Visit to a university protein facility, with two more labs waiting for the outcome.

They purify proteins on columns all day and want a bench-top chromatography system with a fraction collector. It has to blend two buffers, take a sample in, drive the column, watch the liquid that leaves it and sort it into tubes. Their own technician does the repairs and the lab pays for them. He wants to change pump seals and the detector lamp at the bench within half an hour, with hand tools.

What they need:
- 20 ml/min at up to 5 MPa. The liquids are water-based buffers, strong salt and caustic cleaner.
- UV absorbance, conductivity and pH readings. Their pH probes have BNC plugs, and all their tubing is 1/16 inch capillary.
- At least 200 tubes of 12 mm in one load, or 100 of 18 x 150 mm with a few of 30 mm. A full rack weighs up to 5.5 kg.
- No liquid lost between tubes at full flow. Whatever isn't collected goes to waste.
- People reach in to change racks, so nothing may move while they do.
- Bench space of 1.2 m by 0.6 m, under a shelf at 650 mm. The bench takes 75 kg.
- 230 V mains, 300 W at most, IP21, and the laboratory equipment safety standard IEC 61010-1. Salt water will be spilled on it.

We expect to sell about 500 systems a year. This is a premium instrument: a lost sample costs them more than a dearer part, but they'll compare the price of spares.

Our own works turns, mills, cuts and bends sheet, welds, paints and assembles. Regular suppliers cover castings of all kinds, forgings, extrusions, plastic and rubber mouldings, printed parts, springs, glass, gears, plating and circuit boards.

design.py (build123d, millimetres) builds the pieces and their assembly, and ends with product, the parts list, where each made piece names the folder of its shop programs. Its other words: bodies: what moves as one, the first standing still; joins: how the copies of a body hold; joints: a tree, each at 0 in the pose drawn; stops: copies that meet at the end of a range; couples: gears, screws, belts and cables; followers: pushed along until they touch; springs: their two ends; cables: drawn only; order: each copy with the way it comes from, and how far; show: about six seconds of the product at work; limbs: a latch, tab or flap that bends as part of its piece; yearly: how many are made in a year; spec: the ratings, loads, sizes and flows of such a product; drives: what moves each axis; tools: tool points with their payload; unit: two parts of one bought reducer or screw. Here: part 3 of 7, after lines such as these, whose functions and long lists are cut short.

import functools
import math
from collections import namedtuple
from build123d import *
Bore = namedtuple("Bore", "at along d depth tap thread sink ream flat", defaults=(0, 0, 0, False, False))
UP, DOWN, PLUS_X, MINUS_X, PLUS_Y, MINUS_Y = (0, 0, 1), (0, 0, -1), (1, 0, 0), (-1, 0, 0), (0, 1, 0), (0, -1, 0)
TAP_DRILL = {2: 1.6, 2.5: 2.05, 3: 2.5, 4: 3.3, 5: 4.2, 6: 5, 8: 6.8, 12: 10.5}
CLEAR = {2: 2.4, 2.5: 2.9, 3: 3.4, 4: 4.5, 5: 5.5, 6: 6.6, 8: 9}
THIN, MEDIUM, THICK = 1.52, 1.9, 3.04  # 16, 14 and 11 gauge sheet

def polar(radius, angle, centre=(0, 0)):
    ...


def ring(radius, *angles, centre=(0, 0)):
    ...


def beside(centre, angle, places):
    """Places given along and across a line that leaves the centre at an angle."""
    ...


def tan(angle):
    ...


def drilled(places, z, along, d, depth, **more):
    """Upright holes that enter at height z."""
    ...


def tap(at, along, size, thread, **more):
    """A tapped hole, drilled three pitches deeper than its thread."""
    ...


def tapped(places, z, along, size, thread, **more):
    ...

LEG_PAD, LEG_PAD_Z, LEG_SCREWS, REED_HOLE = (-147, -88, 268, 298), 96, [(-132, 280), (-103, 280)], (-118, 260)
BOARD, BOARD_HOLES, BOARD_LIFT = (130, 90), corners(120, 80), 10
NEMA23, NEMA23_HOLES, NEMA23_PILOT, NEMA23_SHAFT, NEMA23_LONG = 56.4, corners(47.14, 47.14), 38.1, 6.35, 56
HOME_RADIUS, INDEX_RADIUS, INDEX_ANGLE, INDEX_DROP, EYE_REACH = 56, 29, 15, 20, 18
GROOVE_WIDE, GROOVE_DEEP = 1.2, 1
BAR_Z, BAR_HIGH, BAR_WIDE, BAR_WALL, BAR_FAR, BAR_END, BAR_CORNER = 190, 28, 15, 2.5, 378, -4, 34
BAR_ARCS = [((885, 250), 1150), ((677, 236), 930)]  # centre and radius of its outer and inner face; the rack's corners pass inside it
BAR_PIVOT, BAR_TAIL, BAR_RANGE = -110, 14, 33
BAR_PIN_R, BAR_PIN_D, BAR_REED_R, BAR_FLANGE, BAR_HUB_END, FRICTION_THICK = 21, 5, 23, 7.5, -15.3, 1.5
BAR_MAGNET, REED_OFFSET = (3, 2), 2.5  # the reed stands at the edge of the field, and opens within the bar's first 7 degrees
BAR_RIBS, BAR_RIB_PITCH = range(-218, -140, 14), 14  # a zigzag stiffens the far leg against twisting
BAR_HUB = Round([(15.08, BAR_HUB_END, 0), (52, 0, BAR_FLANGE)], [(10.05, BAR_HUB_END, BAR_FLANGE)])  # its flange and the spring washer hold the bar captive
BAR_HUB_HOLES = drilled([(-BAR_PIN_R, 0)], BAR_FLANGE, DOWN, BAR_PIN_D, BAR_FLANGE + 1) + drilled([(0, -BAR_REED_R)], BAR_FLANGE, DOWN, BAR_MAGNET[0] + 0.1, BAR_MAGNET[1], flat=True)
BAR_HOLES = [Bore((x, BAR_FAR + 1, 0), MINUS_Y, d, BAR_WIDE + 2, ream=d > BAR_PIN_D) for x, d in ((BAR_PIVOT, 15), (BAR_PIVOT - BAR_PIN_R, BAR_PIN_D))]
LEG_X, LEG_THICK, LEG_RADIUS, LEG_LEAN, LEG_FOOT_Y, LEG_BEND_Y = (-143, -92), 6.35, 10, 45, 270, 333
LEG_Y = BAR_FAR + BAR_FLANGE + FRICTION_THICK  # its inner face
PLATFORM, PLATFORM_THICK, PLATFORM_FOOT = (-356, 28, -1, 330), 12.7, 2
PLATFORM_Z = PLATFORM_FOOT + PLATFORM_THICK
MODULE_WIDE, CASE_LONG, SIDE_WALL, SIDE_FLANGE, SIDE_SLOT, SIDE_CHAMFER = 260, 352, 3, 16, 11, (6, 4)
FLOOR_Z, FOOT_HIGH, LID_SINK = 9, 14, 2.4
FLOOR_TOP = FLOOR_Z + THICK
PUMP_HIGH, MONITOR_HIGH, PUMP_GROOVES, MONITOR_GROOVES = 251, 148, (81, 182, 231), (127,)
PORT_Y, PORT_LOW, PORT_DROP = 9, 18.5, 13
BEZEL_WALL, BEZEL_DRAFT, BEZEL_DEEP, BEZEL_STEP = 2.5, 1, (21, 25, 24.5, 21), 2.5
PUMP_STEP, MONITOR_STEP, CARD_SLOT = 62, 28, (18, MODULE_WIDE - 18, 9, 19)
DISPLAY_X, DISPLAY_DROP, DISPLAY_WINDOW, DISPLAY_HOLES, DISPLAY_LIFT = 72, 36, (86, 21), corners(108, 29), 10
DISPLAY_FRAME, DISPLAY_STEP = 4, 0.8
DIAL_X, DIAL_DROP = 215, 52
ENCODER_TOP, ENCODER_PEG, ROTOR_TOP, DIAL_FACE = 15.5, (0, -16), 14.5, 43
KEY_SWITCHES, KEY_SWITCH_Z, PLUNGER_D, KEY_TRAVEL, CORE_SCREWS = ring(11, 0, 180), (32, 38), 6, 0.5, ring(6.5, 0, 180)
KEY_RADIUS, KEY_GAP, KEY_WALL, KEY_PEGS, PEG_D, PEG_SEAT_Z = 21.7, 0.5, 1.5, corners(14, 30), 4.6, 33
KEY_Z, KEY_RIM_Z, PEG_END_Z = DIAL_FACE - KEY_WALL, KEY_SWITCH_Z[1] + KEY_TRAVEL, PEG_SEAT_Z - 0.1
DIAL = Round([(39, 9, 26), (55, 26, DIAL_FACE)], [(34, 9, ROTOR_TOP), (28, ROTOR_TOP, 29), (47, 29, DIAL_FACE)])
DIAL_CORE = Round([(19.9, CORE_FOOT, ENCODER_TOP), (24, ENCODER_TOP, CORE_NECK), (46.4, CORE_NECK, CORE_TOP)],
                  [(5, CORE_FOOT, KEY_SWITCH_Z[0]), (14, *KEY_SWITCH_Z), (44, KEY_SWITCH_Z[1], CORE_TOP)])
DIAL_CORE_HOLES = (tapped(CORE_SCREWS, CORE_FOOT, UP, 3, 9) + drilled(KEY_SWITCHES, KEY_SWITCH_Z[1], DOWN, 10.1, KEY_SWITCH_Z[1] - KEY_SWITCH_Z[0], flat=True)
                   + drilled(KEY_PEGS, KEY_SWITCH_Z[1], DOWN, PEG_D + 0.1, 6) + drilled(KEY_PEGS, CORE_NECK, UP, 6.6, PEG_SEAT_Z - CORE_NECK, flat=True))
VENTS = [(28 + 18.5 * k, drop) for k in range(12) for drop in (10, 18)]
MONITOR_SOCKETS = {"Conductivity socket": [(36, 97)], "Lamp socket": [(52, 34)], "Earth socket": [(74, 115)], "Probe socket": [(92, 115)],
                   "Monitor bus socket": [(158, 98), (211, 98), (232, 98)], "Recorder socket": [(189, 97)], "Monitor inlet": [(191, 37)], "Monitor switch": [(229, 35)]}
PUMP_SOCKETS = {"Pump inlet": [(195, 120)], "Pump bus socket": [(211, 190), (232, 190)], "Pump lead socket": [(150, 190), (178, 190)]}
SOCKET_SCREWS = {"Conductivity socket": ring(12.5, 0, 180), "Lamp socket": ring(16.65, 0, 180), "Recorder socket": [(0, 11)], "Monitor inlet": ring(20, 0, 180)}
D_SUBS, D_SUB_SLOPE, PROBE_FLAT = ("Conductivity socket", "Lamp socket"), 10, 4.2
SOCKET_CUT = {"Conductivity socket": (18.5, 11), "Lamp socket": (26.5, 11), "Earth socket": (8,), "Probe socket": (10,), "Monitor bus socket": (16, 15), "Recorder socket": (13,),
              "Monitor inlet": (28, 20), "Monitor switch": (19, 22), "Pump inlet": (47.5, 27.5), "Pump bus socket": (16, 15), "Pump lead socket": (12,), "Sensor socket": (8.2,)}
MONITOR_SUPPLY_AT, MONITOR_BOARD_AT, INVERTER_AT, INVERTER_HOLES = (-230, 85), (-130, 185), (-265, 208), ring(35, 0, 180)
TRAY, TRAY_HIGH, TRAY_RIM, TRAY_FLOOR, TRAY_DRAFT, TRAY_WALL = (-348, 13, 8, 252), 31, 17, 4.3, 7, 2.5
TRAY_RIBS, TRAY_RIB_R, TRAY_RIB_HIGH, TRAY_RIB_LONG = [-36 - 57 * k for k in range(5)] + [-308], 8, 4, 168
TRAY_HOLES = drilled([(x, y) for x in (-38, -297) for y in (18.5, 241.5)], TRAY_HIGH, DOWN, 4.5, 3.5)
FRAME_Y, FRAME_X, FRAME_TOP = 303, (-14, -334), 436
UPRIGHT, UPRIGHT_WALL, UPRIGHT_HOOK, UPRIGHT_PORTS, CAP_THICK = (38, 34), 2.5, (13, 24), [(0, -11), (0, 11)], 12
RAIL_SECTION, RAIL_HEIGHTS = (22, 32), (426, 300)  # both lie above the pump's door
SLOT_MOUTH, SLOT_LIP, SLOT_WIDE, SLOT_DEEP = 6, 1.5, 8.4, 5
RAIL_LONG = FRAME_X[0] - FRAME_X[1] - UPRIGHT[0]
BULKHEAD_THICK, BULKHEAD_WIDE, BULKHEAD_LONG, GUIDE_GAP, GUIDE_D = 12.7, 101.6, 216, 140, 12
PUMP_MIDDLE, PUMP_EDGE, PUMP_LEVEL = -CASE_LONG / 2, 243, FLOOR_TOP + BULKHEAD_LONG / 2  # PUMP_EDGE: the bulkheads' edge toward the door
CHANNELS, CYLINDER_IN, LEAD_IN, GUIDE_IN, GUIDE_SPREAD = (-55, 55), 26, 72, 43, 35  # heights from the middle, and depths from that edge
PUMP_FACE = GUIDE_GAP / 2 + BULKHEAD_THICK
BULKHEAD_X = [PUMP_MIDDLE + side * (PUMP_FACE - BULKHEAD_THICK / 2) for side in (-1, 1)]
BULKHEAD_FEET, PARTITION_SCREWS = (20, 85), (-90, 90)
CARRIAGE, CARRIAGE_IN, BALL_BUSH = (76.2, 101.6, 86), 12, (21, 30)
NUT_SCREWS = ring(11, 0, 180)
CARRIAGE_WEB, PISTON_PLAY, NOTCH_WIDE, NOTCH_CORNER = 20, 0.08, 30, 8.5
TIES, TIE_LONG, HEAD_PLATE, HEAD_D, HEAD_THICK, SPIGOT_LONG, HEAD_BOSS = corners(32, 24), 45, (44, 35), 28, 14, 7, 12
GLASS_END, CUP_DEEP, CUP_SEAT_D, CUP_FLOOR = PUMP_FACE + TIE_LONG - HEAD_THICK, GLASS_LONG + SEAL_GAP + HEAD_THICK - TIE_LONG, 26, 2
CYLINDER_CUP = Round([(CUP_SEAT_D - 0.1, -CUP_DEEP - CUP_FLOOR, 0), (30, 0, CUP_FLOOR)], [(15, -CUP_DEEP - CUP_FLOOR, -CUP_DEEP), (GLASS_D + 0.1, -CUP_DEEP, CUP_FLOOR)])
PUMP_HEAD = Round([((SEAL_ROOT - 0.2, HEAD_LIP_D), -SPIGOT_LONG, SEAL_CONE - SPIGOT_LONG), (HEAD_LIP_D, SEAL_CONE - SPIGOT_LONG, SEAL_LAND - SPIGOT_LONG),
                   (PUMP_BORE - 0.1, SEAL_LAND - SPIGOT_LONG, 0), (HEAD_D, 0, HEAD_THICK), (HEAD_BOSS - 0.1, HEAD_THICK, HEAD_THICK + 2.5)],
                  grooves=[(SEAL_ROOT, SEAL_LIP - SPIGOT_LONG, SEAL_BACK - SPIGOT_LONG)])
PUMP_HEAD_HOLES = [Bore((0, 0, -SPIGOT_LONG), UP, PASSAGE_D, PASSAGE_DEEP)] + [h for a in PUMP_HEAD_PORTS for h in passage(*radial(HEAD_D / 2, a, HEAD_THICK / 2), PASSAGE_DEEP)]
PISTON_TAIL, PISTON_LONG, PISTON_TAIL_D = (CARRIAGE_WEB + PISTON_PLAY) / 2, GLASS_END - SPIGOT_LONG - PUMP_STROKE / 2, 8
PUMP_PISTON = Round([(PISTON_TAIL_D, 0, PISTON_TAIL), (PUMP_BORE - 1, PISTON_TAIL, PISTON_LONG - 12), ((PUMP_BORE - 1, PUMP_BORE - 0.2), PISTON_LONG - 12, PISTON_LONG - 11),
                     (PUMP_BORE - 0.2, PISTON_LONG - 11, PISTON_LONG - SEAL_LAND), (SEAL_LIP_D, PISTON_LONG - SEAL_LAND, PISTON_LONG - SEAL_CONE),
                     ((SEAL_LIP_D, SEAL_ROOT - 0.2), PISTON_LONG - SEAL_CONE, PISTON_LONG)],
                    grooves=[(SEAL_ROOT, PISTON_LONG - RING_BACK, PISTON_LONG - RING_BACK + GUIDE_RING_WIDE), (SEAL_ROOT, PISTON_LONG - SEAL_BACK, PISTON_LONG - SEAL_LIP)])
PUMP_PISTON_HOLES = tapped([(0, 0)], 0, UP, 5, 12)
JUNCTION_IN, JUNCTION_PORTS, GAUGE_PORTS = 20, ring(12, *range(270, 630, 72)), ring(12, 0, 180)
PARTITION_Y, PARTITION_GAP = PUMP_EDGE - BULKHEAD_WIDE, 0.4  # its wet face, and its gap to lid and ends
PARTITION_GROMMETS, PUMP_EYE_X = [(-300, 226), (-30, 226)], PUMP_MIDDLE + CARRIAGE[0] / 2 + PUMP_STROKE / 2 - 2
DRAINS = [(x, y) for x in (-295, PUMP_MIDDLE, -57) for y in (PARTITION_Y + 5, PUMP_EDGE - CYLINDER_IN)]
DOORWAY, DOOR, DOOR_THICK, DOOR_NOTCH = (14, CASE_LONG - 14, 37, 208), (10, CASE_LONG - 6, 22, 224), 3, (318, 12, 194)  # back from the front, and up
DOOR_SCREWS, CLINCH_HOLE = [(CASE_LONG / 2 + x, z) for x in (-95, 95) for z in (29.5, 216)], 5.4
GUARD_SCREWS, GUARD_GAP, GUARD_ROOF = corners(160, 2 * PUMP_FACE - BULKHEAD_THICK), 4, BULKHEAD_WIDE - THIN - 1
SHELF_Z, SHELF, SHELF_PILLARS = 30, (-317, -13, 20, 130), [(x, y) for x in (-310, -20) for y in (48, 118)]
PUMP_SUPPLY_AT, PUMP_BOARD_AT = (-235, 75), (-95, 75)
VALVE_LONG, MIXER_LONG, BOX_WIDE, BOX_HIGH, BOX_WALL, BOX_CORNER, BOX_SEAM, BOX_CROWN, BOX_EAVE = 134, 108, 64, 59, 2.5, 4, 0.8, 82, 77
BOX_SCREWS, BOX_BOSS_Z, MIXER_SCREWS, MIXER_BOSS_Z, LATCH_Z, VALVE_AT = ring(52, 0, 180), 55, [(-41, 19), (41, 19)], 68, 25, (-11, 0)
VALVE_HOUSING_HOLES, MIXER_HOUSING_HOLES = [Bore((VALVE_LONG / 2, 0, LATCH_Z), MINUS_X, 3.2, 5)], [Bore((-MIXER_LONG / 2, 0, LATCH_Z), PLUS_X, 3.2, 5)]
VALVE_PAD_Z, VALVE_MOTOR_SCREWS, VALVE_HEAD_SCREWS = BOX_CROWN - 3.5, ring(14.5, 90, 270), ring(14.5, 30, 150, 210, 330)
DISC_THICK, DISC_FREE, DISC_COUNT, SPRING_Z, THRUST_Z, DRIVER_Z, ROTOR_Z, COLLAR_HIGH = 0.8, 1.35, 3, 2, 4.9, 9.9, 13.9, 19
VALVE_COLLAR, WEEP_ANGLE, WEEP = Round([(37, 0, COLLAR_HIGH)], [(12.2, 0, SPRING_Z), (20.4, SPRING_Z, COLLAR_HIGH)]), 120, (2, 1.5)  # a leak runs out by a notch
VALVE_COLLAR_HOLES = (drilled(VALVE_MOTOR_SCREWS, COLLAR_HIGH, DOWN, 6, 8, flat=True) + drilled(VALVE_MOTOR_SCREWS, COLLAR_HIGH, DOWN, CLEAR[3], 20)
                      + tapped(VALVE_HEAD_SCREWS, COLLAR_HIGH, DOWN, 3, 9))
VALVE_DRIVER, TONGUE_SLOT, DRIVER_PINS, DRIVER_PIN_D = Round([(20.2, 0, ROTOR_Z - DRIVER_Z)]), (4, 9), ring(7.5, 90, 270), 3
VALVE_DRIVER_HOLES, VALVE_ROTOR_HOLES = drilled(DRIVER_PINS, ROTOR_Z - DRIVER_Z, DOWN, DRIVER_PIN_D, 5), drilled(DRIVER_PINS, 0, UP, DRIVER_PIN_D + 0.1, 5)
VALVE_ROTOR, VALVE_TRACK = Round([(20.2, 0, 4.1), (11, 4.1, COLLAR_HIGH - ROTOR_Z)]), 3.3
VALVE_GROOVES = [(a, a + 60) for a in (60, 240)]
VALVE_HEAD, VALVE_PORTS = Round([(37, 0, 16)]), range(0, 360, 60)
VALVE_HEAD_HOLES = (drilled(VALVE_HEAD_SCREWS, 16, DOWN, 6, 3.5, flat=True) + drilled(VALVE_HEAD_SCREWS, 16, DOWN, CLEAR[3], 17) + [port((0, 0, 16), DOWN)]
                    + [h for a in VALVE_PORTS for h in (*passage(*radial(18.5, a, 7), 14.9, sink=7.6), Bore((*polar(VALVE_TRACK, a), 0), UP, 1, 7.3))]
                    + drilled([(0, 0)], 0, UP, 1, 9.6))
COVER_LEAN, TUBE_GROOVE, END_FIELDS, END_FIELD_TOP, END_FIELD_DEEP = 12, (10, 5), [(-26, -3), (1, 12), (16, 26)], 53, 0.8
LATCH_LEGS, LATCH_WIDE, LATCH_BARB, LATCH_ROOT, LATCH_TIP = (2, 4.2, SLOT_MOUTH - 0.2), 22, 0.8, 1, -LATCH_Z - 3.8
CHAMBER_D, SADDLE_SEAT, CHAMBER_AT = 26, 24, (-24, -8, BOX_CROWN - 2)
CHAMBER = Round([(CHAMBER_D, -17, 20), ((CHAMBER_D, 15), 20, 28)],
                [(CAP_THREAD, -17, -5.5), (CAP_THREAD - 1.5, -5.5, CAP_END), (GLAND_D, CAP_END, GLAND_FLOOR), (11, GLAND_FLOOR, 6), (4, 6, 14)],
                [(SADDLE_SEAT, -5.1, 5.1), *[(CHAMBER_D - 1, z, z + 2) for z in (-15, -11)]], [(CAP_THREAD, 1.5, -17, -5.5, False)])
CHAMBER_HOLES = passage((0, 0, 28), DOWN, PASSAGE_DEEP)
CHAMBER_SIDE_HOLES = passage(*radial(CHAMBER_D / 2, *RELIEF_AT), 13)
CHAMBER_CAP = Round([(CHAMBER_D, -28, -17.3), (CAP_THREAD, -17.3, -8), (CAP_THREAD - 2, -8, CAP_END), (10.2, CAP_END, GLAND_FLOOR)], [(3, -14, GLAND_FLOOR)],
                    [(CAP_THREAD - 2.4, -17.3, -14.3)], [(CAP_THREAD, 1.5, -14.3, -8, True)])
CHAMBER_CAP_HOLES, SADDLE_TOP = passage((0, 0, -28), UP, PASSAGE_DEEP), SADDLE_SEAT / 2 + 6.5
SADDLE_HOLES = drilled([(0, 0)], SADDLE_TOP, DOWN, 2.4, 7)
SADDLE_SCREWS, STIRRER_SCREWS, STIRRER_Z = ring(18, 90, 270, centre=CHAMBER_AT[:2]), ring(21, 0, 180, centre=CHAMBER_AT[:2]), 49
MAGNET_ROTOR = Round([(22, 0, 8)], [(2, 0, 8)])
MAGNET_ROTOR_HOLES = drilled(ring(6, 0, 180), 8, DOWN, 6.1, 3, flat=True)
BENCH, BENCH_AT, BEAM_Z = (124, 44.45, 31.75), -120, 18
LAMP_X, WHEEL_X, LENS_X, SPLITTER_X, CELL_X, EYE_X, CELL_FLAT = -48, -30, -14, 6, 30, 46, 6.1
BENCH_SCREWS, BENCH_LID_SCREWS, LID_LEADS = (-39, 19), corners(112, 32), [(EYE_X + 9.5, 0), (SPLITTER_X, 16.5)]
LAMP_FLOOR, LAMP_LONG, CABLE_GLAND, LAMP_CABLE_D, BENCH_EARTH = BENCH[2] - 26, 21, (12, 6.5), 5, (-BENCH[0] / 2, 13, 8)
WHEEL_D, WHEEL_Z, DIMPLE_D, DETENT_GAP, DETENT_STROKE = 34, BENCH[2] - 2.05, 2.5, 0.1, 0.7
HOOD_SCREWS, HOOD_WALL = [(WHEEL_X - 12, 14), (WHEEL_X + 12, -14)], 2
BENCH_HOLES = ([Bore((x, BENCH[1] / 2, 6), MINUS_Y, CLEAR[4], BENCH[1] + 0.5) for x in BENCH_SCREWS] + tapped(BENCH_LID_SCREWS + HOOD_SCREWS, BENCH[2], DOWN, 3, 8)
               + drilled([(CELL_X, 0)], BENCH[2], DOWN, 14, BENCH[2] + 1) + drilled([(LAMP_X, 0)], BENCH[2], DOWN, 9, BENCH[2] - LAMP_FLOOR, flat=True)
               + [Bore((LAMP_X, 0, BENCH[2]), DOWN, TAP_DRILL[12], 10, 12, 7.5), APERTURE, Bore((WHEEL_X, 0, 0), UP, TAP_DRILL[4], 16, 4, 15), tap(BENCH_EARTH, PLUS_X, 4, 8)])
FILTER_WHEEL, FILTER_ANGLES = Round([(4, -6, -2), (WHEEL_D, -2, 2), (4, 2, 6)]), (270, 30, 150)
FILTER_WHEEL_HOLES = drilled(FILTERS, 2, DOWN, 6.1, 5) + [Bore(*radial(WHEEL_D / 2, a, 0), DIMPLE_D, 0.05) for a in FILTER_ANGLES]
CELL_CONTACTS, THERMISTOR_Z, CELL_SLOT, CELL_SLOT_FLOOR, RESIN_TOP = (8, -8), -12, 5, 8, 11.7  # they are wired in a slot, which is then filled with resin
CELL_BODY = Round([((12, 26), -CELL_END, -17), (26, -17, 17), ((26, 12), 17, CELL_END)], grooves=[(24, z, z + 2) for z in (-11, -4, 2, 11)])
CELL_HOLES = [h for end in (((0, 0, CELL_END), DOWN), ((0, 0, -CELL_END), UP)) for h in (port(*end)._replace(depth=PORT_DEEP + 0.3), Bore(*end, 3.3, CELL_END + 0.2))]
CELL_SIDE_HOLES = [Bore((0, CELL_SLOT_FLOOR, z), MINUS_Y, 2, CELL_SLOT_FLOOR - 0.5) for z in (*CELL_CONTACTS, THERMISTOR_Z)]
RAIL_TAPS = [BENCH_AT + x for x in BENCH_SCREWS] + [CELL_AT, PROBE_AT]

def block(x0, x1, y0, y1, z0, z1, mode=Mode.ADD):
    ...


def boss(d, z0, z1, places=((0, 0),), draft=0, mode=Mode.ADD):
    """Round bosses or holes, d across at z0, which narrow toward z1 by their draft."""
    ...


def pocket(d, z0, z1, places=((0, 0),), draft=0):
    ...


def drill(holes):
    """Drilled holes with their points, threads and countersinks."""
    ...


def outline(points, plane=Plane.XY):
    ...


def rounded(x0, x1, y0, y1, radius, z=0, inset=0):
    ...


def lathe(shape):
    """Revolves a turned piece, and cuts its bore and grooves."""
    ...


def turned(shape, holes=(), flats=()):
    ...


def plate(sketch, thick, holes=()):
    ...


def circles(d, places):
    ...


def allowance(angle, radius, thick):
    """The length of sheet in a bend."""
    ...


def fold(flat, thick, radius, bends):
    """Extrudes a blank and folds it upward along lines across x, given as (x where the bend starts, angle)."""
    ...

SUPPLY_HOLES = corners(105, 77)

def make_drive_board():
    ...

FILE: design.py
# ---- Safety bar
def bar_body(inset):
    with BuildSketch(Plane.XY.offset(-BAR_HIGH / 2)) as plan:
        for (centre, radius), sunk, depth, mode in zip(BAR_ARCS, (inset, -inset), (inset, BAR_WIDE - inset), (Mode.ADD, Mode.SUBTRACT)):
            with BuildSketch(mode=Mode.PRIVATE) as side:
                with Locations(centre):
                    Circle(radius - sunk)
                add(outline([(-400, -100), (100, -100), (100, BAR_FAR - depth), (-400, BAR_FAR - depth)]), mode=Mode.INTERSECT)
                fillet(side.vertices().sort_by_distance((-300, BAR_FAR, 0))[0], BAR_CORNER - depth)
            add(side.sketch, mode=mode)
        end, tail = BAR_END + inset, BAR_PIVOT + BAR_TAIL - inset
        add(outline([(-400, end), (tail, end), (tail, 400), (-400, 400)]), mode=Mode.INTERSECT)
        fillet([v for v in plan.vertices() if v.Y < end + 1 or v.X > tail - 1], 5 - inset)
    with BuildPart() as body:
        extrude(plan.sketch, BAR_HIGH - inset)
        draft(body.faces().filter_by(Plane.XY, reverse=True), Plane.XY.offset(-BAR_HIGH / 2), 1)
        if not inset:
            fillet(body.edges().group_by(Axis.Z)[-1], 3)
    return body.part


def make_safety_bar(holes=BAR_HOLES):
    reach, lean = math.hypot(BAR_RIB_PITCH, BAR_WIDE - BAR_WALL) / 2, math.degrees(math.atan((BAR_WIDE - BAR_WALL) / BAR_RIB_PITCH))
    with BuildPart() as bar:
        add(bar_body(0))
        add(bar_body(BAR_WALL), mode=Mode.SUBTRACT)
        for k, x in enumerate(BAR_RIBS):
            rib = Pos(x, BAR_FAR - BAR_WIDE / 2) * Rot(0, 0, lean * (-1) ** k) * rounded(0.6 - reach, reach - 0.6, -0.95, 0.95, 0.6, BAR_HIGH / 2 - 1.5)
            extrude(rib, 1.5 - BAR_HIGH, taper=0.55)
        drill(holes)
    return bar.part


def make_bar_hub():
    return turned(BAR_HUB, BAR_HUB_HOLES)


def leg_layout():
    """Where the leg's two bends start in the blank, and the place of the pivot there."""
    outer, lean = LEG_RADIUS + LEG_THICK, math.radians(LEG_LEAN)
    slope = (LEG_Y + LEG_THICK - LEG_BEND_Y - outer) / math.cos(lean)
    second = LEG_BEND_Y + allowance(LEG_LEAN, LEG_RADIUS, LEG_THICK) + slope
    upright_z = LEG_PAD_Z + outer + slope * math.sin(lean)
    return [(LEG_BEND_Y, LEG_LEAN), (second, 90 - LEG_LEAN)], second + allowance(90 - LEG_LEAN, LEG_RADIUS, LEG_THICK) + BAR_Z - upright_z


LEG_BENDS, LEG_PIVOT = leg_layout()
LEG_HOLES = [tap((LEG_Y, -BAR_PIVOT, BAR_Z - LEG_PAD_Z), PLUS_X, 8, LEG_THICK + 2.5), Bore((LEG_Y, -BAR_PIVOT - REED_OFFSET, BAR_Z + BAR_REED_R - LEG_PAD_Z), PLUS_X, 6.1, 8)]
BAR_STOP = polar(BAR_PIN_R * math.cos(math.radians(BAR_RANGE / 2)), 180 + BAR_RANGE / 2)
BAR_STOP_D = 2 * BAR_PIN_R * math.sin(math.radians(BAR_RANGE / 2)) + BAR_PIN_D
LEG_HOLES += [Bore((LEG_Y, -BAR_PIVOT - BAR_STOP[0], BAR_Z + BAR_STOP[1] - LEG_PAD_Z), PLUS_X, round(2 * BAR_STOP_D) / 2, 8)]


def bar_leg_blank():
    """x runs outward from the deck, and y toward the front."""
    with BuildSketch() as shape:
        add(rounded(LEG_FOOT_Y, LEG_PIVOT + 29, -LEG_X[1], -LEG_X[0], 8))
        circles(CLEAR[6], [(y, -x) for x, y in LEG_SCREWS])
    return shape.sketch


def make_bar_leg():
    with BuildPart() as leg:
        fold(bar_leg_blank(), LEG_THICK, LEG_RADIUS, LEG_BENDS)
        drill(LEG_HOLES)
    return leg.part


# ---- Stack: platform, frame and tray
UPRIGHT_PLACES = [Pos(FRAME_X[0], FRAME_Y, PLATFORM_Z), Pos(FRAME_X[1], FRAME_Y, PLATFORM_Z) * Rot(0, 0, 180)]
UPRIGHT_SCREWS = [p for x in FRAME_X for p in beside((x, FRAME_Y), 0, UPRIGHT_PORTS)]
PLATFORM_EARTH = (-332, 274)
PLATFORM_HOLES = drilled(UPRIGHT_SCREWS, 0, UP, CLEAR[5], 14, sink=11.2) + tapped([PLATFORM_EARTH], PLATFORM_THICK, DOWN, 4, 8)
PLATFORM_FEET = [(x, y) for x in (PLATFORM[0] + 22, PLATFORM[1] - 30) for y in (20, 270)]


def platform_blank():
    return rounded(*PLATFORM, 4)


def make_platform():
    return plate(platform_blank(), PLATFORM_THICK, PLATFORM_HOLES)


def upright_outline():
    (long, wide), (hook, reach) = UPRIGHT, UPRIGHT_HOOK
    with BuildSketch() as shape:
        add(outline([(-long / 2, -wide / 2), (long / 2 - hook, -wide / 2), (long / 2 - hook, -wide / 2 - reach),
                     (long / 2, -wide / 2 - reach), (long / 2, wide / 2), (-long / 2, wide / 2)]))
        fillet([v for v in shape.vertices() if v.X > long / 2 - 1], 9)
        fillet([v for v in shape.vertices() if v.X < long / 2 - hook + 1], 1.5)
    return shape.sketch


def upright_section():
    (long, wide), (hook, reach), wall = UPRIGHT, UPRIGHT_HOOK, UPRIGHT_WALL
    with BuildSketch() as shape:
        add(upright_outline())
        add(rounded(-long / 2, long / 2, -wide / 2, wide / 2, 9, inset=wall), mode=Mode.SUBTRACT)
        add(rounded(long / 2 - hook + wall, long / 2 - wall, -wide / 2 - reach + wall + 1, -wide / 2, 3.5), mode=Mode.SUBTRACT)
        with Locations(*UPRIGHT_PORTS):
            Circle(4.6)
        circles(TAP_DRILL[5], UPRIGHT_PORTS)
    return shape.sketch


UPRIGHT_HIGH = FRAME_TOP - PLATFORM_Z
UPRIGHT_HOLES = ([Bore((UPRIGHT[0] / 2, 0, z - PLATFORM_Z), MINUS_X, 8, 6) for z in RAIL_HEIGHTS]
                 + [Bore((-UPRIGHT[0] / 2, 0, z - PLATFORM_Z), PLUS_X, CLEAR[4], 5) for z in RAIL_HEIGHTS]
                 + tapped(UPRIGHT_PORTS, 0, UP, 5, 15))


def make_upright():
    return plate(upright_section(), UPRIGHT_HIGH, UPRIGHT_HOLES)


def upright_cap_body(inset):
    with BuildPart() as body:
        extrude(offset(upright_outline(), -inset, kind=Kind.INTERSECTION, mode=Mode.PRIVATE) if inset else upright_outline(), CAP_THICK - inset, taper=1)
    return body.part


def make_upright_cap():
    with BuildPart() as cap:
        add(upright_cap_body(0))
        add(upright_cap_body(1.2), mode=Mode.SUBTRACT)
        boss(4.34, CAP_THICK - 1, -6, UPRIGHT_PORTS, 0.5)
        seam = UPRIGHT[0] / 2 - UPRIGHT_HOOK[0] - 3
        extrude(outline([(seam - 0.6, CAP_THICK), (seam, CAP_THICK - 0.4), (seam + 0.6, CAP_THICK)], Plane.XZ), UPRIGHT[1], both=True, mode=Mode.SUBTRACT)
    return cap.part


def rail_section():
    """Across y and z, with a lipped slot in each side for the latches of valves and holders."""
    wide, high = RAIL_SECTION
    with BuildSketch() as shape:
        RectangleRounded(wide, high, 1.5)
        with Locations((0, high / 4 + 1.5), (0, -high / 4 - 1.5)):
            RectangleRounded(wide - 12, high / 2 - 8, 1, mode=Mode.SUBTRACT)
        with Locations((-wide / 2, 0), (wide / 2, 0)):
            Rectangle(2 * SLOT_DEEP, SLOT_MOUTH, mode=Mode.SUBTRACT)
        with Locations(*ring((wide - SLOT_LIP - SLOT_DEEP) / 2, 0, 180)):
            RectangleRounded(SLOT_DEEP - SLOT_LIP, SLOT_WIDE, 0.5, mode=Mode.SUBTRACT)
        Circle(TAP_DRILL[4] / 2, mode=Mode.SUBTRACT)
    return shape.sketch


RAIL_START = FRAME_X[1] + UPRIGHT[0] / 2
FRAME_RAIL_HOLES = (tapped([(0, 0)], 0, UP, 4, 12) + tapped([(0, 0)], RAIL_LONG, DOWN, 4, 12)
                    + [tap((RAIL_SECTION[0] / 2, -9.5, x - RAIL_START), MINUS_X, 4, 7.5) for x in RAIL_TAPS])


def make_frame_rail():
    return plate(rail_section(), RAIL_LONG, FRAME_RAIL_HOLES)


@functools.cache
def tray_form(inset):
    """The tray's upper face, or with its wall as inset the tool that it is formed over."""
    with BuildPart() as well:
        extrude(rounded(*TRAY, 10 + TRAY_RIM, TRAY_HIGH + 1, TRAY_RIM - inset), TRAY_FLOOR - inset - TRAY_HIGH - 1, taper=TRAY_DRAFT)
        fillet(well.edges().group_by(Axis.Z)[0], 4 + inset)
        for x in TRAY_RIBS:
            with Locations((x, (TRAY[2] + TRAY[3]) / 2, TRAY_FLOOR + TRAY_RIB_HIGH - TRAY_RIB_R)):
                with BuildPart(mode=Mode.PRIVATE) as rib:
                    Cylinder(TRAY_RIB_R - inset, TRAY_RIB_LONG, rotation=(90, 0, 0))
                    with Locations(*ring(TRAY_RIB_LONG / 2, 90, 270)):
                        Sphere(TRAY_RIB_R + 1 - inset)
                add(rib.part, mode=Mode.SUBTRACT)
    with BuildPart() as form:
        extrude(rounded(*TRAY, 10, 0, inset), TRAY_HIGH - inset, taper=TRAY_DRAFT)
        add(well.part, mode=Mode.SUBTRACT)
        fillet(form.edges().group_by(Axis.Z)[-1], 4 - inset)
    return form.part


def make_tray():
    with BuildPart() as tray:
        add(tray_form(0))
        add(tray_form(TRAY_WALL), mode=Mode.SUBTRACT)
        drill(TRAY_HOLES)
    return tray.part


# ---- Stack: module cases
def side_ports(high):
    return [(PORT_Y, PORT_LOW), (PORT_Y, high - PORT_DROP)]


def side_section(high, grooves):
    """x runs inward from the outer face. Floor and lid slide in the slots, and holders hook into the grooves."""
    wall, lid = SIDE_WALL, high - LID_SINK
    with BuildSketch() as shape:
        add(outline([(0, 0), (wall, 0), (wall, FLOOR_Z - 2.5), (SIDE_FLANGE, FLOOR_Z - 2.5), (SIDE_FLANGE, FLOOR_Z), (SIDE_SLOT, FLOOR_Z), (SIDE_SLOT, FLOOR_TOP + 0.3),
                     (SIDE_FLANGE, FLOOR_TOP + 0.3), (SIDE_FLANGE, FLOOR_TOP + 2.8), (8.5, FLOOR_TOP + 2.8),
                     (8.5, FLOOR_Z + 0.5), (wall, FLOOR_Z + 0.5), (wall, lid - MEDIUM - 2.5),
                     (SIDE_FLANGE, lid - MEDIUM - 2.5), (SIDE_FLANGE, lid - MEDIUM), (SIDE_SLOT, lid - MEDIUM),
                     (SIDE_SLOT, lid + 0.2), (SIDE_FLANGE, lid + 0.2), (SIDE_FLANGE, high),
                     (SIDE_CHAMFER[0], high), (0, high - SIDE_CHAMFER[1])]))
        for x, y in side_ports(high):
            with Locations((x, y)):
                Circle(4.2)
            add(rounded(1, x, y - 1.5, y + 1.5, 0.5))
        for y in grooves:
            add(rounded(1, wall + 2.7, y - 4.2, y + 4.2, 1.5))
            add(rounded(-1, 3, y - 1.6, y + 1.6, 0.5), mode=Mode.SUBTRACT)
        add(rounded(-1, 0.7, high - 15, high - 13.5, 0.5), mode=Mode.SUBTRACT)
        circles(TAP_DRILL[4], side_ports(high))
    return shape.sketch


def side_holes(high):
    return tapped(side_ports(high), 0, UP, 4, 11) + tapped(side_ports(high), CASE_LONG, DOWN, 4, 11)


def make_pump_side():
    return plate(side_section(PUMP_HIGH, PUMP_GROOVES), CASE_LONG, side_holes(PUMP_HIGH))


DOOR_NUT_HOLES = [Bore((SIDE_WALL, z, back), MINUS_X, CLINCH_HOLE, SIDE_WALL + 0.3, flat=True) for back, z in DOOR_SCREWS]


def make_pump_wet_side():
    """The pump's far side, with the doorway to its cylinders"""
    with BuildPart() as side:
        add(make_pump_side())
        extrude(Plane((0, 0, 0), UP, MINUS_X) * rounded(*DOORWAY, 8), -SIDE_FLANGE, mode=Mode.SUBTRACT)
        drill(DOOR_NUT_HOLES)
    return side.part


def make_pump_door():
    """The capillaries leave by its notch, so that it comes off without them"""
    at, wide, low = DOOR_NOTCH
    with BuildPart() as door:
        with BuildSketch():
            add(rounded(*DOOR, 4))
            add(rounded(at - wide / 2, at + wide / 2, low, DOOR[3] + wide, 5), mode=Mode.SUBTRACT)
            circles(CLEAR[4], DOOR_SCREWS)
        extrude(amount=DOOR_THICK)
    return door.part


def make_monitor_side():
    return plate(side_section(MONITOR_HIGH, MONITOR_GROOVES), CASE_LONG, side_holes(MONITOR_HIGH))


def deck_sheet():
    return rounded(-CASE_LONG + 0.1, -0.1, SIDE_SLOT + 0.3, MODULE_WIDE - SIDE_SLOT - 0.3, 1.5)


PANEL_EARTH = (128, 19)
MODULE_EARTH, FRAME_EARTH = (-325, 105), (30, 44)  # on floor and lid, and on the pump's rear panel for the platform
BULKHEAD_SCREWS = [(x, PUMP_EDGE - depth) for x in BULKHEAD_X for depth in BULKHEAD_FEET]


def make_module_lid():
    with BuildPart() as lid:
        with BuildSketch():
            add(deck_sheet())
            circles(CLEAR[4], [MODULE_EARTH])
        extrude(amount=MEDIUM)
    return lid.part


def make_pump_floor():
    with BuildPart() as floor:
        with BuildSketch():
            add(deck_sheet())
            circles(CLEAR[5], BULKHEAD_SCREWS)
            circles(CLEAR[4], [MODULE_EARTH, *SHELF_PILLARS])
            with Locations(*DRAINS):
                SlotOverall(50, 8, mode=Mode.SUBTRACT)
        extrude(amount=THICK)
    return floor.part


def make_monitor_floor():
    with BuildPart() as floor:
        with BuildSketch():
            add(deck_sheet())
            circles(CLEAR[3], beside(MONITOR_SUPPLY_AT, 0, SUPPLY_HOLES) + beside(INVERTER_AT, 0, INVERTER_HOLES))
            circles(4.2, beside(MONITOR_BOARD_AT, 0, BOARD_HOLES))
            circles(CLEAR[4], [MODULE_EARTH])
        extrude(amount=THICK)
    return floor.part


def case_screws(high):
    return [(x, y) for u, y in side_ports(high) for x in (u, MODULE_WIDE - u)]


def bezel_screws(high):
    return [(34, 46), (226, 46), (150, high - 20)]


def face_outline(high, inset, z=0):
    wide, (dx, dy) = MODULE_WIDE - inset, SIDE_CHAMFER
    return outline([(inset, inset), (wide, inset), (wide, high - dy - inset / 2), (wide - dx + inset / 5, high - inset),
                    (inset + dx - inset / 5, high - inset), (inset, high - dy - inset / 2)],
                   Plane.XY.offset(z))


def front_plate(high):
    with BuildPart() as piece:
        with BuildSketch():
            add(face_outline(high, BEZEL_WALL + 0.4))
            circles(CLEAR[4], case_screws(high))
            circles(3.8, bezel_screws(high))
            circles(4.2, beside((DISPLAY_X, high - DISPLAY_DROP), 0, DISPLAY_HOLES))
            circles(3.2, beside((DIAL_X, high - DIAL_DROP), 0, [*CORE_SCREWS, ENCODER_PEG]))
            circles(5, [(DIAL_X, high - DIAL_DROP)])
            circles(22, [(DISPLAY_X, high - DISPLAY_DROP)])
        extrude(amount=THIN)
    return piece.part


def make_pump_front_plate():
    return front_plate(PUMP_HIGH)


def make_monitor_front_plate():
    return front_plate(MONITOR_HIGH)


def socket_outline(name, grown=0):
    """A socket's cut-out: a D-sub's trapezium, a BNC's flatted circle, or a plain rectangle or circle."""
    size = [v + 2 * grown for v in SOCKET_CUT[name]]
    with BuildSketch() as shape:
        if name in D_SUBS:
            Trapezoid(*size, 90 - D_SUB_SLOPE, rotation=180)
            fillet(shape.vertices(), 2.5 + grown)
        elif size[1:]:
            Rectangle(*size)
        else:
            Circle(size[0] / 2)
        if name == "Probe socket" and grown <= 0:
            add(rounded(-9, 9, -9, -PROBE_FLAT - grown, 0.5), mode=Mode.SUBTRACT)
    return shape.sketch


def rear_panel(high, sockets, earths):
    with BuildPart() as piece:
        with BuildSketch():
            add(face_outline(high, 0))
            circles(CLEAR[4], case_screws(high) + earths)
            with Locations(*[(x, high - drop) for x, drop in VENTS]):
                SlotOverall(16, 5, mode=Mode.SUBTRACT)
            for name, places in sockets.items():
                cut = socket_outline(name)
                with Locations(*places):
                    add(cut, mode=Mode.SUBTRACT)
                    if name in SOCKET_SCREWS:
                        circles(3.2, SOCKET_SCREWS[name])
        extrude(amount=THIN)
    return piece.part


def make_pump_rear_panel():
    return rear_panel(PUMP_HIGH, PUMP_SOCKETS, [PANEL_EARTH, FRAME_EARTH])


def make_monitor_rear_panel():
    return rear_panel(MONITOR_HIGH, MONITOR_SOCKETS, [PANEL_EARTH])


def bezel_body(high, step, inset):
    top, belly, ledge, low = (d - inset for d in BEZEL_DEEP)
    with BuildSketch(Plane.YZ) as side:
        with BuildLine():
            ThreePointArc((high, top), (step + (high - step) * 0.4, belly), (step + inset, ledge))
            Polyline((step + inset, ledge), (step + inset - 0.2, ledge - BEZEL_STEP), (0, low), (0, 0), (high, 0), (high, top))
        make_face()
    with BuildPart() as body:
        extrude(face_outline(high, inset), 30, dir=UP, taper=BEZEL_DRAFT)
        extrude(side.sketch, MODULE_WIDE, dir=PLUS_X, mode=Mode.INTERSECT)
    return body.part


def bezel_openings(high):
    """The slot for the operator's card, the display's window and the dial's hole."""
    (wide, tall), y = DISPLAY_WINDOW, high - DISPLAY_DROP
    with BuildPart() as openings:
        extrude(rounded(*CARD_SLOT, 2, 10), 20, taper=-1)
        extrude(rounded(DISPLAY_X - wide / 2, DISPLAY_X + wide / 2, y - tall / 2, y + tall / 2, 1, 18), 10, taper=-12)
        boss(DIAL.outside[0][0] + 2, 18, 28, [(DIAL_X, high - DIAL_DROP)], -2)
    return openings.part


def bezel(high, step):
    (wide, tall), y = DISPLAY_WINDOW, high - DISPLAY_DROP
    with BuildPart() as frame:
        extrude(rounded(DISPLAY_X - wide / 2, DISPLAY_X + wide / 2, y - tall / 2, y + tall / 2, 1, 18, -DISPLAY_FRAME), 10, taper=-3)
        add(Pos(0, 0, -DISPLAY_STEP) * bezel_body(high, step, 0), mode=Mode.SUBTRACT)
    with BuildPart() as bosses:
        boss(6.6, THIN, 30, bezel_screws(high), -0.6)
        pocket(2.8, THIN, 30, bezel_screws(high), 0.55)
        extrude(rounded(*CARD_SLOT, 2, 8, -BEZEL_WALL + 0.5), 20, taper=-1)
        add(bezel_body(high, step, BEZEL_WALL / 2), mode=Mode.INTERSECT)
    with BuildPart() as piece:
        add(bezel_body(high, step, 0))
        add(bezel_body(high, step, BEZEL_WALL), mode=Mode.SUBTRACT)
        add(bosses.part)
        add([bezel_openings(high), frame.part], mode=Mode.SUBTRACT)
    return piece.part


def make_pump_bezel():
    return bezel(PUMP_HIGH, PUMP_STEP)


def make_monitor_bezel():
    return bezel(MONITOR_HIGH, MONITOR_STEP)


def make_dial():
    return turned(DIAL)


def make_dial_core():
    return turned(DIAL_CORE, DIAL_CORE_HOLES)


def key_body(inset):
    with BuildSketch(Plane.XY.offset(KEY_RIM_Z)) as plan:
        Circle(KEY_RADIUS - inset)
        split(bisect_by=Plane.YZ.offset(KEY_GAP + inset))
        fillet(plan.vertices(), 1.2 - inset / 2)
    with BuildPart() as body:
        extrude(plan.sketch, DIAL_FACE - KEY_RIM_Z - inset, taper=1)
    return body.part


def make_dial_key():
    with BuildPart() as key:
        add(key_body(0))
        add(key_body(KEY_WALL), mode=Mode.SUBTRACT)
        boss(PLUNGER_D + 2.4, KEY_Z, KEY_RIM_Z, KEY_SWITCHES[:1], 1)
        pocket(PLUNGER_D - 0.08, KEY_RIM_Z, KEY_Z, KEY_SWITCHES[:1])
        boss(PEG_D, KEY_Z, PEG_END_Z, KEY_PEGS[2:], 0.55)
        pocket(1.85, PEG_END_Z, KEY_Z, KEY_PEGS[2:], 0.55)
    return key.part


def make_monitor_board():
    return make_drive_board()


# ---- Pump; its pieces lie with z along the cylinders, x upright and y inward from the door
def channel_places(places, centre_y=0):
    return [(c + x, centre_y + y) for c in CHANNELS for x, y in places]


GUIDES, CYLINDER_SEATS = [(-GUIDE_SPREAD, GUIDE_IN), (GUIDE_SPREAD, GUIDE_IN)], channel_places([(0, CYLINDER_IN)])
BULKHEAD_FACE_HOLES = (drilled(channel_places(GUIDES), BULKHEAD_THICK, DOWN, 5.1, 14)
                       + tapped(channel_places(TIES, CYLINDER_IN) + [(0, JUNCTION_IN)], BULKHEAD_THICK, DOWN, 4, 14.5))
MOTOR_BULKHEAD_HOLES = drilled(channel_places(NEMA23_HOLES, LEAD_IN), BULKHEAD_THICK, DOWN, CLEAR[5], 14)
MOTOR_SEATS, MOTOR_SEAT_D = channel_places([(0, LEAD_IN)]), NEMA23_PILOT + 0.1
FRONT_BULKHEAD_HOLES = drilled(MOTOR_SEATS, BULKHEAD_THICK, DOWN, 12, 14)


def bulkhead_edge_holes(foot):
    """For partition and guard, and for the floor in the end that lies toward foot."""
    return ([tap((x, BULKHEAD_WIDE, BULKHEAD_THICK / 2), MINUS_Y, 5, 11) for x in PARTITION_SCREWS] + [tap((x, 0, BULKHEAD_THICK / 2), PLUS_Y, 4, 8) for x, _ in GUARD_SCREWS[::2]]
            + [tap((foot * BULKHEAD_LONG / 2, y, BULKHEAD_THICK / 2), (-foot, 0, 0), 5, 11) for y in BULKHEAD_FEET])


def bulkhead(holes, foot):
    with BuildPart() as piece:
        block(-BULKHEAD_LONG / 2, BULKHEAD_LONG / 2, 0, BULKHEAD_WIDE, 0, BULKHEAD_THICK)
        pocket(CUP_SEAT_D, 0, BULKHEAD_THICK, CYLINDER_SEATS)
        drill(BULKHEAD_FACE_HOLES + bulkhead_edge_holes(foot) + holes)
    return piece.part


def make_motor_bulkhead():
    return bulkhead(MOTOR_BULKHEAD_HOLES + drilled(MOTOR_SEATS, BULKHEAD_THICK, DOWN, MOTOR_SEAT_D, 14), 1)


def make_front_bulkhead():
    return bulkhead(FRONT_BULKHEAD_HOLES, -1)


WEB_FACES, NOTCH_FLOOR = [(CARRIAGE[0] + side * CARRIAGE_WEB) / 2 for side in (-1, 1)], CYLINDER_IN + NOTCH_WIDE / 2
CARRIAGE_HOLES = (drilled([(0, CYLINDER_IN)], CARRIAGE[0], DOWN, PISTON_TAIL_D + 0.8, WEB_FACES[1] + 1)
                  + drilled(GUIDES, CARRIAGE[0], DOWN, BALL_BUSH[0], CARRIAGE[0] + 1.5, ream=True) + drilled([(0, LEAD_IN)], CARRIAGE[0], DOWN, 14.5, CARRIAGE[0] + 1)
                  + tapped([(x, y + LEAD_IN) for x, y in NUT_SCREWS], CARRIAGE[0], DOWN, 4, 12))


def make_carriage():
    with BuildPart() as carriage:
        block(-CARRIAGE[1] / 2, CARRIAGE[1] / 2, CARRIAGE_IN, CARRIAGE_IN + CARRIAGE[2], 0, CARRIAGE[0])
        with BuildSketch(Plane.XZ.offset(-NOTCH_FLOOR)):
            with Locations((0, WEB_FACES[0] - CARRIAGE[0] / 2), (0, WEB_FACES[1] + CARRIAGE[0] / 2)):
                RectangleRounded(NOTCH_WIDE, CARRIAGE[0], NOTCH_CORNER)
        extrude(amount=NOTCH_FLOOR, mode=Mode.SUBTRACT)
        drill(CARRIAGE_HOLES)
    return carriage.part


def make_cylinder_cup():
    return turned(CYLINDER_CUP)


def pump_guard_blank():
    """x runs up from the cylinders' middle; the roof folds inward over the bulkheads."""
    with BuildSketch() as shape:
        add(rounded(GUARD_GAP - BULKHEAD_LONG / 2, BULKHEAD_LONG / 2 + allowance(90, THIN, THIN) + GUARD_ROOF, -PUMP_FACE, PUMP_FACE, 3))
        circles(CLEAR[4], GUARD_SCREWS)
    return shape.sketch


def make_pump_guard():
    with BuildPart() as guard:
        fold(pump_guard_blank(), THIN, THIN, [(BULKHEAD_LONG / 2, 90)])
    return guard.part


def make_pump_piston():
    return turned(PUMP_PISTON, PUMP_PISTON_HOLES)


def make_pump_head():
    return turned(PUMP_HEAD, PUMP_HEAD_HOLES)


def make_head_plate():
    with BuildPart() as piece:
        with BuildSketch():
            RectangleRounded(*HEAD_PLATE, 6)
            circles(4.2, TIES)
            circles(HEAD_BOSS, [(0, 0)])
        extrude(amount=THICK)
    return piece.part


PARTITION_HOLES = tapped([(PUMP_EYE_X - EYE_REACH, PUMP_LEVEL + z) for z in CHANNELS], THICK, DOWN, 3, THICK + 1)
PARTITION_FIXINGS = [(x, PUMP_LEVEL + z) for x in BULKHEAD_X for z in PARTITION_SCREWS]

def pump_partition_blank():
    """x as in the module, and y up. The home sensors look through it from the dry side."""
    with BuildSketch() as shape:
        add(rounded(PARTITION_GAP - CASE_LONG, -PARTITION_GAP, FLOOR_TOP, PUMP_HIGH - LID_SINK - MEDIUM - PARTITION_GAP, 1))
        circles(CLEAR[5], PARTITION_FIXINGS)
        circles(20, PARTITION_GROMMETS)
        circles(5, [(PUMP_EYE_X, PUMP_LEVEL + z) for z in CHANNELS])
    return shape.sketch


def make_pump_partition():
    return plate(pump_partition_blank(), THICK, PARTITION_HOLES)


def make_pump_shelf():
    with BuildPart() as shelf:
        with BuildSketch():
            add(rounded(*SHELF, 6))
            circles(CLEAR[4], SHELF_PILLARS)
            circles(CLEAR[3], beside(PUMP_SUPPLY_AT, 0, SUPPLY_HOLES))
            circles(4.2, beside(PUMP_BOARD_AT, 0, BOARD_HOLES))
        extrude(amount=MEDIUM)
    return shelf.part


# ---- Valve and mixer
def box_body(long, inset):
    with BuildPart() as body:
        extrude(rounded(-long / 2, long / 2, -BOX_WIDE / 2, BOX_WIDE / 2, BOX_CORNER, BOX_HIGH, inset), inset - BOX_HIGH, taper=1)
    return body.part


def cable_way(long):
    with BuildPart() as notch:
        extrude(outline([(9.5, BOX_HIGH - 8), (16.5, BOX_HIGH - 8), (17, BOX_HIGH), (9, BOX_HIGH)], Plane.YZ.offset(-long / 2 - 1)), 5, dir=PLUS_X)
    return notch.part


def box_shell(long):
    add(box_body(long, 0))
    add(box_body(long, BOX_WALL), mode=Mode.SUBTRACT)
    add(cable_way(long), mode=Mode.SUBTRACT)


def make_valve_housing(holes=VALVE_HOUSING_HOLES):
    with BuildPart() as housing:
        box_shell(VALVE_LONG)
        boss(14, 1, BOX_BOSS_Z, BOX_SCREWS, 1)
        pocket(9.6, 0, BOX_BOSS_Z - BOX_WALL, BOX_SCREWS, 1)
        pocket(3.8, BOX_BOSS_Z - BOX_WALL, BOX_BOSS_Z, BOX_SCREWS)
        drill(holes)
    return housing.part


def make_mixer_housing(holes=MIXER_HOUSING_HOLES):
    with BuildPart() as fields:  # sunk between upright ribs; they run out at the foot, for the mould
        for y0, y1 in END_FIELDS:
            extrude(outline([(y0 - 0.6, 0), (y1 + 0.6, 0), (y1, END_FIELD_TOP), (y0, END_FIELD_TOP)], Plane.YZ.offset(MIXER_LONG / 2)), 4, dir=MINUS_X)
        add(Pos(-END_FIELD_DEEP, 0, 0) * box_body(MIXER_LONG, 0), mode=Mode.SUBTRACT)
    with BuildPart() as housing:
        box_shell(MIXER_LONG)
        add(fields.part, mode=Mode.SUBTRACT)
        boss(10, 1, MIXER_BOSS_Z, MIXER_SCREWS, 0.8)
        pocket(6.2, 0, BOX_BOSS_Z, MIXER_SCREWS, 0.6)
        pocket(2.4, MIXER_BOSS_Z, BOX_BOSS_Z, MIXER_SCREWS, 0.55)
        drill(holes)
    return housing.part


def cover_body(long, inset):
    low, half = BOX_HIGH + BOX_SEAM, long / 2
    with BuildSketch(Plane.XZ) as side:
        with BuildLine():
            ThreePointArc((-half, BOX_EAVE - inset), (0, BOX_CROWN - inset), (half, BOX_EAVE - inset))
            Polyline((half, BOX_EAVE - inset), (half, low), (-half, low), (-half, BOX_EAVE - inset))
        make_face()
    with BuildPart() as body:
        extrude(rounded(-half, half, -BOX_WIDE / 2, BOX_WIDE / 2, BOX_CORNER + 1, low, inset), 24, taper=4)
        extrude(side.sketch, BOX_WIDE, both=True, mode=Mode.INTERSECT)
        if long == MIXER_LONG:  # the chamber lies in a trough
            with Locations(CHAMBER_AT):
                Cylinder(CHAMBER_D / 2 + inset, 2 * long, rotation=(0, 90, 0), mode=Mode.SUBTRACT)
                block(-long, long, -CHAMBER_D / 2 - inset, CHAMBER_D / 2 + inset, 0, 9, Mode.SUBTRACT)
            start, radius = TUBE_GROOVE  # and a groove in that leads the capillary out
            with Locations(Pos(start, CHAMBER_AT[1], CHAMBER_AT[2] - CHAMBER_D / 2 + 2) * Rot(0, 90, 0)):
                Cone(radius - 2.5 + inset, radius + inset, half - start + 1, align=(Align.CENTER, Align.CENTER, Align.MIN), mode=Mode.SUBTRACT)
        else:  # the end over the latch leans in
            split(bisect_by=Plane((half + 1 - inset, 0, low), z_dir=(1, 0, tan(COVER_LEAN))), keep=Keep.BOTTOM)
    return body.part


def cover(long, bosses):
    """bosses: (diameter, hole, height of the free end, places). Their holes end at the wall."""
    with BuildPart() as under:
        for d, hole, z, places in bosses:
            boss(d, z, BOX_CROWN, places, -0.6)
            pocket(hole, z, BOX_CROWN, places, 0.55)
        add(cover_body(long, BOX_WALL / 2).fuse(Solid.make_box(200, 200, 20, Plane((-100, -100, BOX_HIGH + BOX_SEAM - 20)))), mode=Mode.INTERSECT)
    add(cover_body(long, 0))
    add(cover_body(long, BOX_WALL), mode=Mode.SUBTRACT)
    add(under.part)


def make_valve_cover():
    with BuildPart() as piece:
        cover(VALVE_LONG, [(6.6, 2.8, BOX_BOSS_Z, BOX_SCREWS)])
        for z in (VALVE_PAD_Z, BOX_CROWN):
            boss(46, BOX_CROWN - 2, z, [VALVE_AT], 10)
        pocket(12.4, VALVE_PAD_Z, BOX_CROWN, [VALVE_AT], -1)
        pocket(CLEAR[3], VALVE_PAD_Z, BOX_CROWN, beside(VALVE_AT, 0, VALVE_MOTOR_SCREWS), -1)
    return piece.part


def make_mixer_cover():
    with BuildPart() as piece:
        cover(MIXER_LONG, [(7, 2.4, MIXER_BOSS_Z, MIXER_SCREWS), (6, 2.4, STIRRER_Z, STIRRER_SCREWS), (6.4, 2, BOX_CROWN - 8, SADDLE_SCREWS)])
        boss(6.6, BOX_CROWN - 3.6, BOX_CROWN - 2, MIXER_SCREWS, 0.6)
        pocket(3.4, MIXER_BOSS_Z, BOX_CROWN, MIXER_SCREWS, 0.55)
        boss(6.4, BOX_CROWN - 2, BOX_CROWN, SADDLE_SCREWS, 0.6)
        pocket(2.4, BOX_CROWN - 8, BOX_CROWN, SADDLE_SCREWS, 0.55)
    return piece.part


def make_latch():
    (back, front, wide), lip = LATCH_LEGS, -LATCH_Z - SLOT_LIP - 0.2
    with BuildPart() as latch:
        with BuildSketch(Plane.XZ):
            with BuildLine():
                Polyline((wide, -13), (wide, lip), (wide + LATCH_BARB, lip), (wide + LATCH_BARB, lip - 0.4), (wide - 0.5, LATCH_TIP), (front, LATCH_TIP), (front, LATCH_ROOT))
                ThreePointArc((front, LATCH_ROOT), ((front + back) / 2, LATCH_ROOT + (front - back) / 2), (back, LATCH_ROOT))
                Polyline((back, LATCH_ROOT), (back, LATCH_TIP), (0.5, LATCH_TIP), (-LATCH_BARB, lip - 0.4), (-LATCH_BARB, lip), (0, lip), (0, 6), (wide, 5), (wide, -6))
                grip = ThreePointArc((wide, -6), (9.5, -14), (17, -18.5))
                Line((17, -18.5), (16, -21.5))
                ThreePointArc((16, -21.5), (10, -18.2), (wide, -13))
            make_face()
            with Locations(*[grip @ (k / 5) for k in range(1, 6)]):
                Circle(1)
        extrude(amount=LATCH_WIDE / 2, both=True)
        with Locations(Rot(0, 90, 0)):
            boss(3, 1, -3)
    return latch.part


def make_valve_collar():
    wide, deep = WEEP
    with BuildPart() as collar:
        lathe(VALVE_COLLAR)
        drill(VALVE_COLLAR_HOLES)
        with Locations(Rot(0, 0, WEEP_ANGLE)):
            block(0, 20, -wide / 2, wide / 2, COLLAR_HIGH - deep, COLLAR_HIGH, Mode.SUBTRACT)
    return collar.part


def make_valve_driver():
    with BuildPart() as driver:
        lathe(VALVE_DRIVER)
        drill(VALVE_DRIVER_HOLES)
        with BuildSketch():
            SlotOverall(*TONGUE_SLOT[::-1])
        extrude(amount=ROTOR_Z - DRIVER_Z, mode=Mode.SUBTRACT)
    return driver.part


def make_valve_rotor():
    top = VALVE_ROTOR.outside[-1][2]
    with BuildPart() as rotor:
        lathe(VALVE_ROTOR)
        drill(VALVE_ROTOR_HOLES)
        with BuildSketch(Plane.XY.offset(top)):
            for a, b in VALVE_GROOVES:
                SlotArc(Edge.make_circle(VALVE_TRACK, start_angle=a, end_angle=b), GROOVE_WIDE)
            SlotCenterPoint((VALVE_TRACK / 2, 0), (VALVE_TRACK, 0), GROOVE_WIDE)
        extrude(amount=-GROOVE_DEEP, mode=Mode.SUBTRACT)
    return rotor.part


def make_valve_head():
    return turned(VALVE_HEAD, VALVE_HEAD_HOLES)


def make_mixing_chamber():
    return turned(CHAMBER, CHAMBER_HOLES + CHAMBER_SIDE_HOLES)


def make_chamber_cap():
    return turned(CHAMBER_CAP, CHAMBER_CAP_HOLES)


def make_chamber_saddle():
    foot = BOX_CROWN - CHAMBER_AT[2]
    with BuildPart() as saddle:
        with Locations(Rot(0, 90, 0)):
            boss(CHAMBER_D + 5, -5, 5)
        block(-5, 5, -22, 22, foot, foot + 4)
        for x in (-5, 3.2):
            block(x, x + 1.8, -22, 22, foot, foot + 10)  # cheeks beside the screws
        boss(8, 0, SADDLE_TOP)  # for the screw that locks the chamber
        block(-6, 6, -30, 30, -30, foot, Mode.SUBTRACT)
        with Locations(Rot(0, 90, 0)):
            pocket(SADDLE_SEAT, -6, 6)
        pocket(3.2, foot, foot + 4, ring(18, 90, 270))
        drill(SADDLE_HOLES)
    return saddle.part


def make_stirrer_plate():
    with BuildPart() as piece:
        with BuildSketch():
            RectangleRounded(50, 26, 3)
            circles(3.2, ring(21, 0, 180))
            circles(CLEAR[2], ring(8.5, 90, 270))
            Circle(3.2, mode=Mode.SUBTRACT)
        extrude(amount=THIN)
    return piece.part


def make_magnet_rotor():
    return turned(MAGNET_ROTOR, MAGNET_ROTOR_HOLES)


# ---- Optical unit and conductivity cell
BENCH_POCKETS = [((LENS_X + 28, 0), 68, 7, 0, BEAM_Z - 3.5), ((WHEEL_X, 0), WHEEL_D + 4, 5, 90, WHEEL_Z - WHEEL_D / 2 - 0.5),
                 ((WHEEL_X, 0), 16, 4.2, 0, WHEEL_Z - 2.05), ((LENS_X, 0), 18, 4.2, 90, BEAM_Z - 6),
                 ((SPLITTER_X, 0), 20, 4.2, 45, BEAM_Z - 6), ((SPLITTER_X, 9), 22, 7, 90, BEAM_Z - 3.5),
                 ((EYE_X + 4.5, 0), 17, 7, 0, BEAM_Z - 3.5)]  # centre, length, width, angle, floor; none comes within 2 of the outside


def make_optical_bench():
    with BuildPart() as bench:
        block(-BENCH[0] / 2, BENCH[0] / 2, -BENCH[1] / 2, BENCH[1] / 2, 0, BENCH[2])
        for centre, long, wide, angle, floor in BENCH_POCKETS:
            with BuildSketch(Plane.XY.offset(floor)):
                with Locations(centre):
                    SlotOverall(long, wide, rotation=angle)
            extrude(amount=BENCH[2] - floor, mode=Mode.SUBTRACT)
        drill(BENCH_HOLES)
    return bench.part


def make_bench_lid():
    with BuildPart() as lid:
        with BuildSketch():
            RectangleRounded(*BENCH[:2], 1.5)
            circles(CLEAR[3], BENCH_LID_SCREWS + HOOD_SCREWS)
            circles(14.4, [(CELL_X, 0)])
            add(rounded(CELL_X - 8, CELL_X + 8, CELL_FLAT + 0.1, 9, 0.5))  # this flat turns the cell's windows to the beam
            add(rounded(WHEEL_X - 2.5, WHEEL_X + 2.5, -WHEEL_D / 2 - 0.5, WHEEL_D / 2 + 0.5, 0.5), mode=Mode.SUBTRACT)
            circles(5, LID_LEADS)
            circles(CABLE_GLAND[0] + 0.3, [(LAMP_X, 0)])
        extrude(amount=THIN)
    return lid.part


def make_filter_hood():
    top, half = WHEEL_Z + WHEEL_D / 2 + 1 - BENCH[2] - THIN, WHEEL_D / 2 + 1
    with BuildPart() as hood:
        with BuildSketch():
            SlotCenterPoint((WHEEL_X, 0), HOOD_SCREWS[0], 8)
            circles(CLEAR[3], HOOD_SCREWS)
        extrude(amount=HOOD_WALL)
        extrude(rounded(WHEEL_X - 3, WHEEL_X + 3, -half, half, 1, 0, -HOOD_WALL), top + HOOD_WALL)
        fillet(hood.edges().group_by(Axis.Z)[-1], 2)
        extrude(rounded(WHEEL_X - 3, WHEEL_X + 3, -half, half, 1), top, mode=Mode.SUBTRACT)
    return hood.part


def make_filter_wheel():
    return turned(FILTER_WHEEL, FILTER_WHEEL_HOLES)


def cell_slot(top):
    with BuildPart() as slot:
        with BuildSketch(Plane.XZ.offset(-top)):
            SlotCenterPoint((0, (CELL_CONTACTS[0] + THERMISTOR_Z) / 2), (0, THERMISTOR_Z), CELL_SLOT)
        extrude(amount=top - CELL_SLOT_FLOOR)
    return slot.part


def make_conductivity_cell():
    with BuildPart() as cell:
        lathe(CELL_BODY)
        add(cell_slot(RESIN_TOP + 2), mode=Mode.SUBTRACT)
        drill(CELL_HOLES + CELL_SIDE_HOLES)
    return cell.part


# ---- Bought parts, to their outer sizes
HEADS = {"ISO4762": {2.5: (4.5, 2.5), 3: (5.5, 3), 4: (7, 4), 5: (8.5, 5)}, "ISO7380": {3: (5.7, 1.65), 4: (7.6, 2.2), 5: (9.5, 2.75), 6: (10.5, 3.3)},
         "ISO10642": {4: (8.96, 2.48), 5: (11.2, 3.1)}, "ISO7045": {2: (4, 1.6), 3: (5.6, 2.4), 4: (8, 3.1)}, "TAPPING": {2.2: (4.2, 1.8), 2.9: (5.5, 2.4), 3.5: (6.6, 2.9)}}
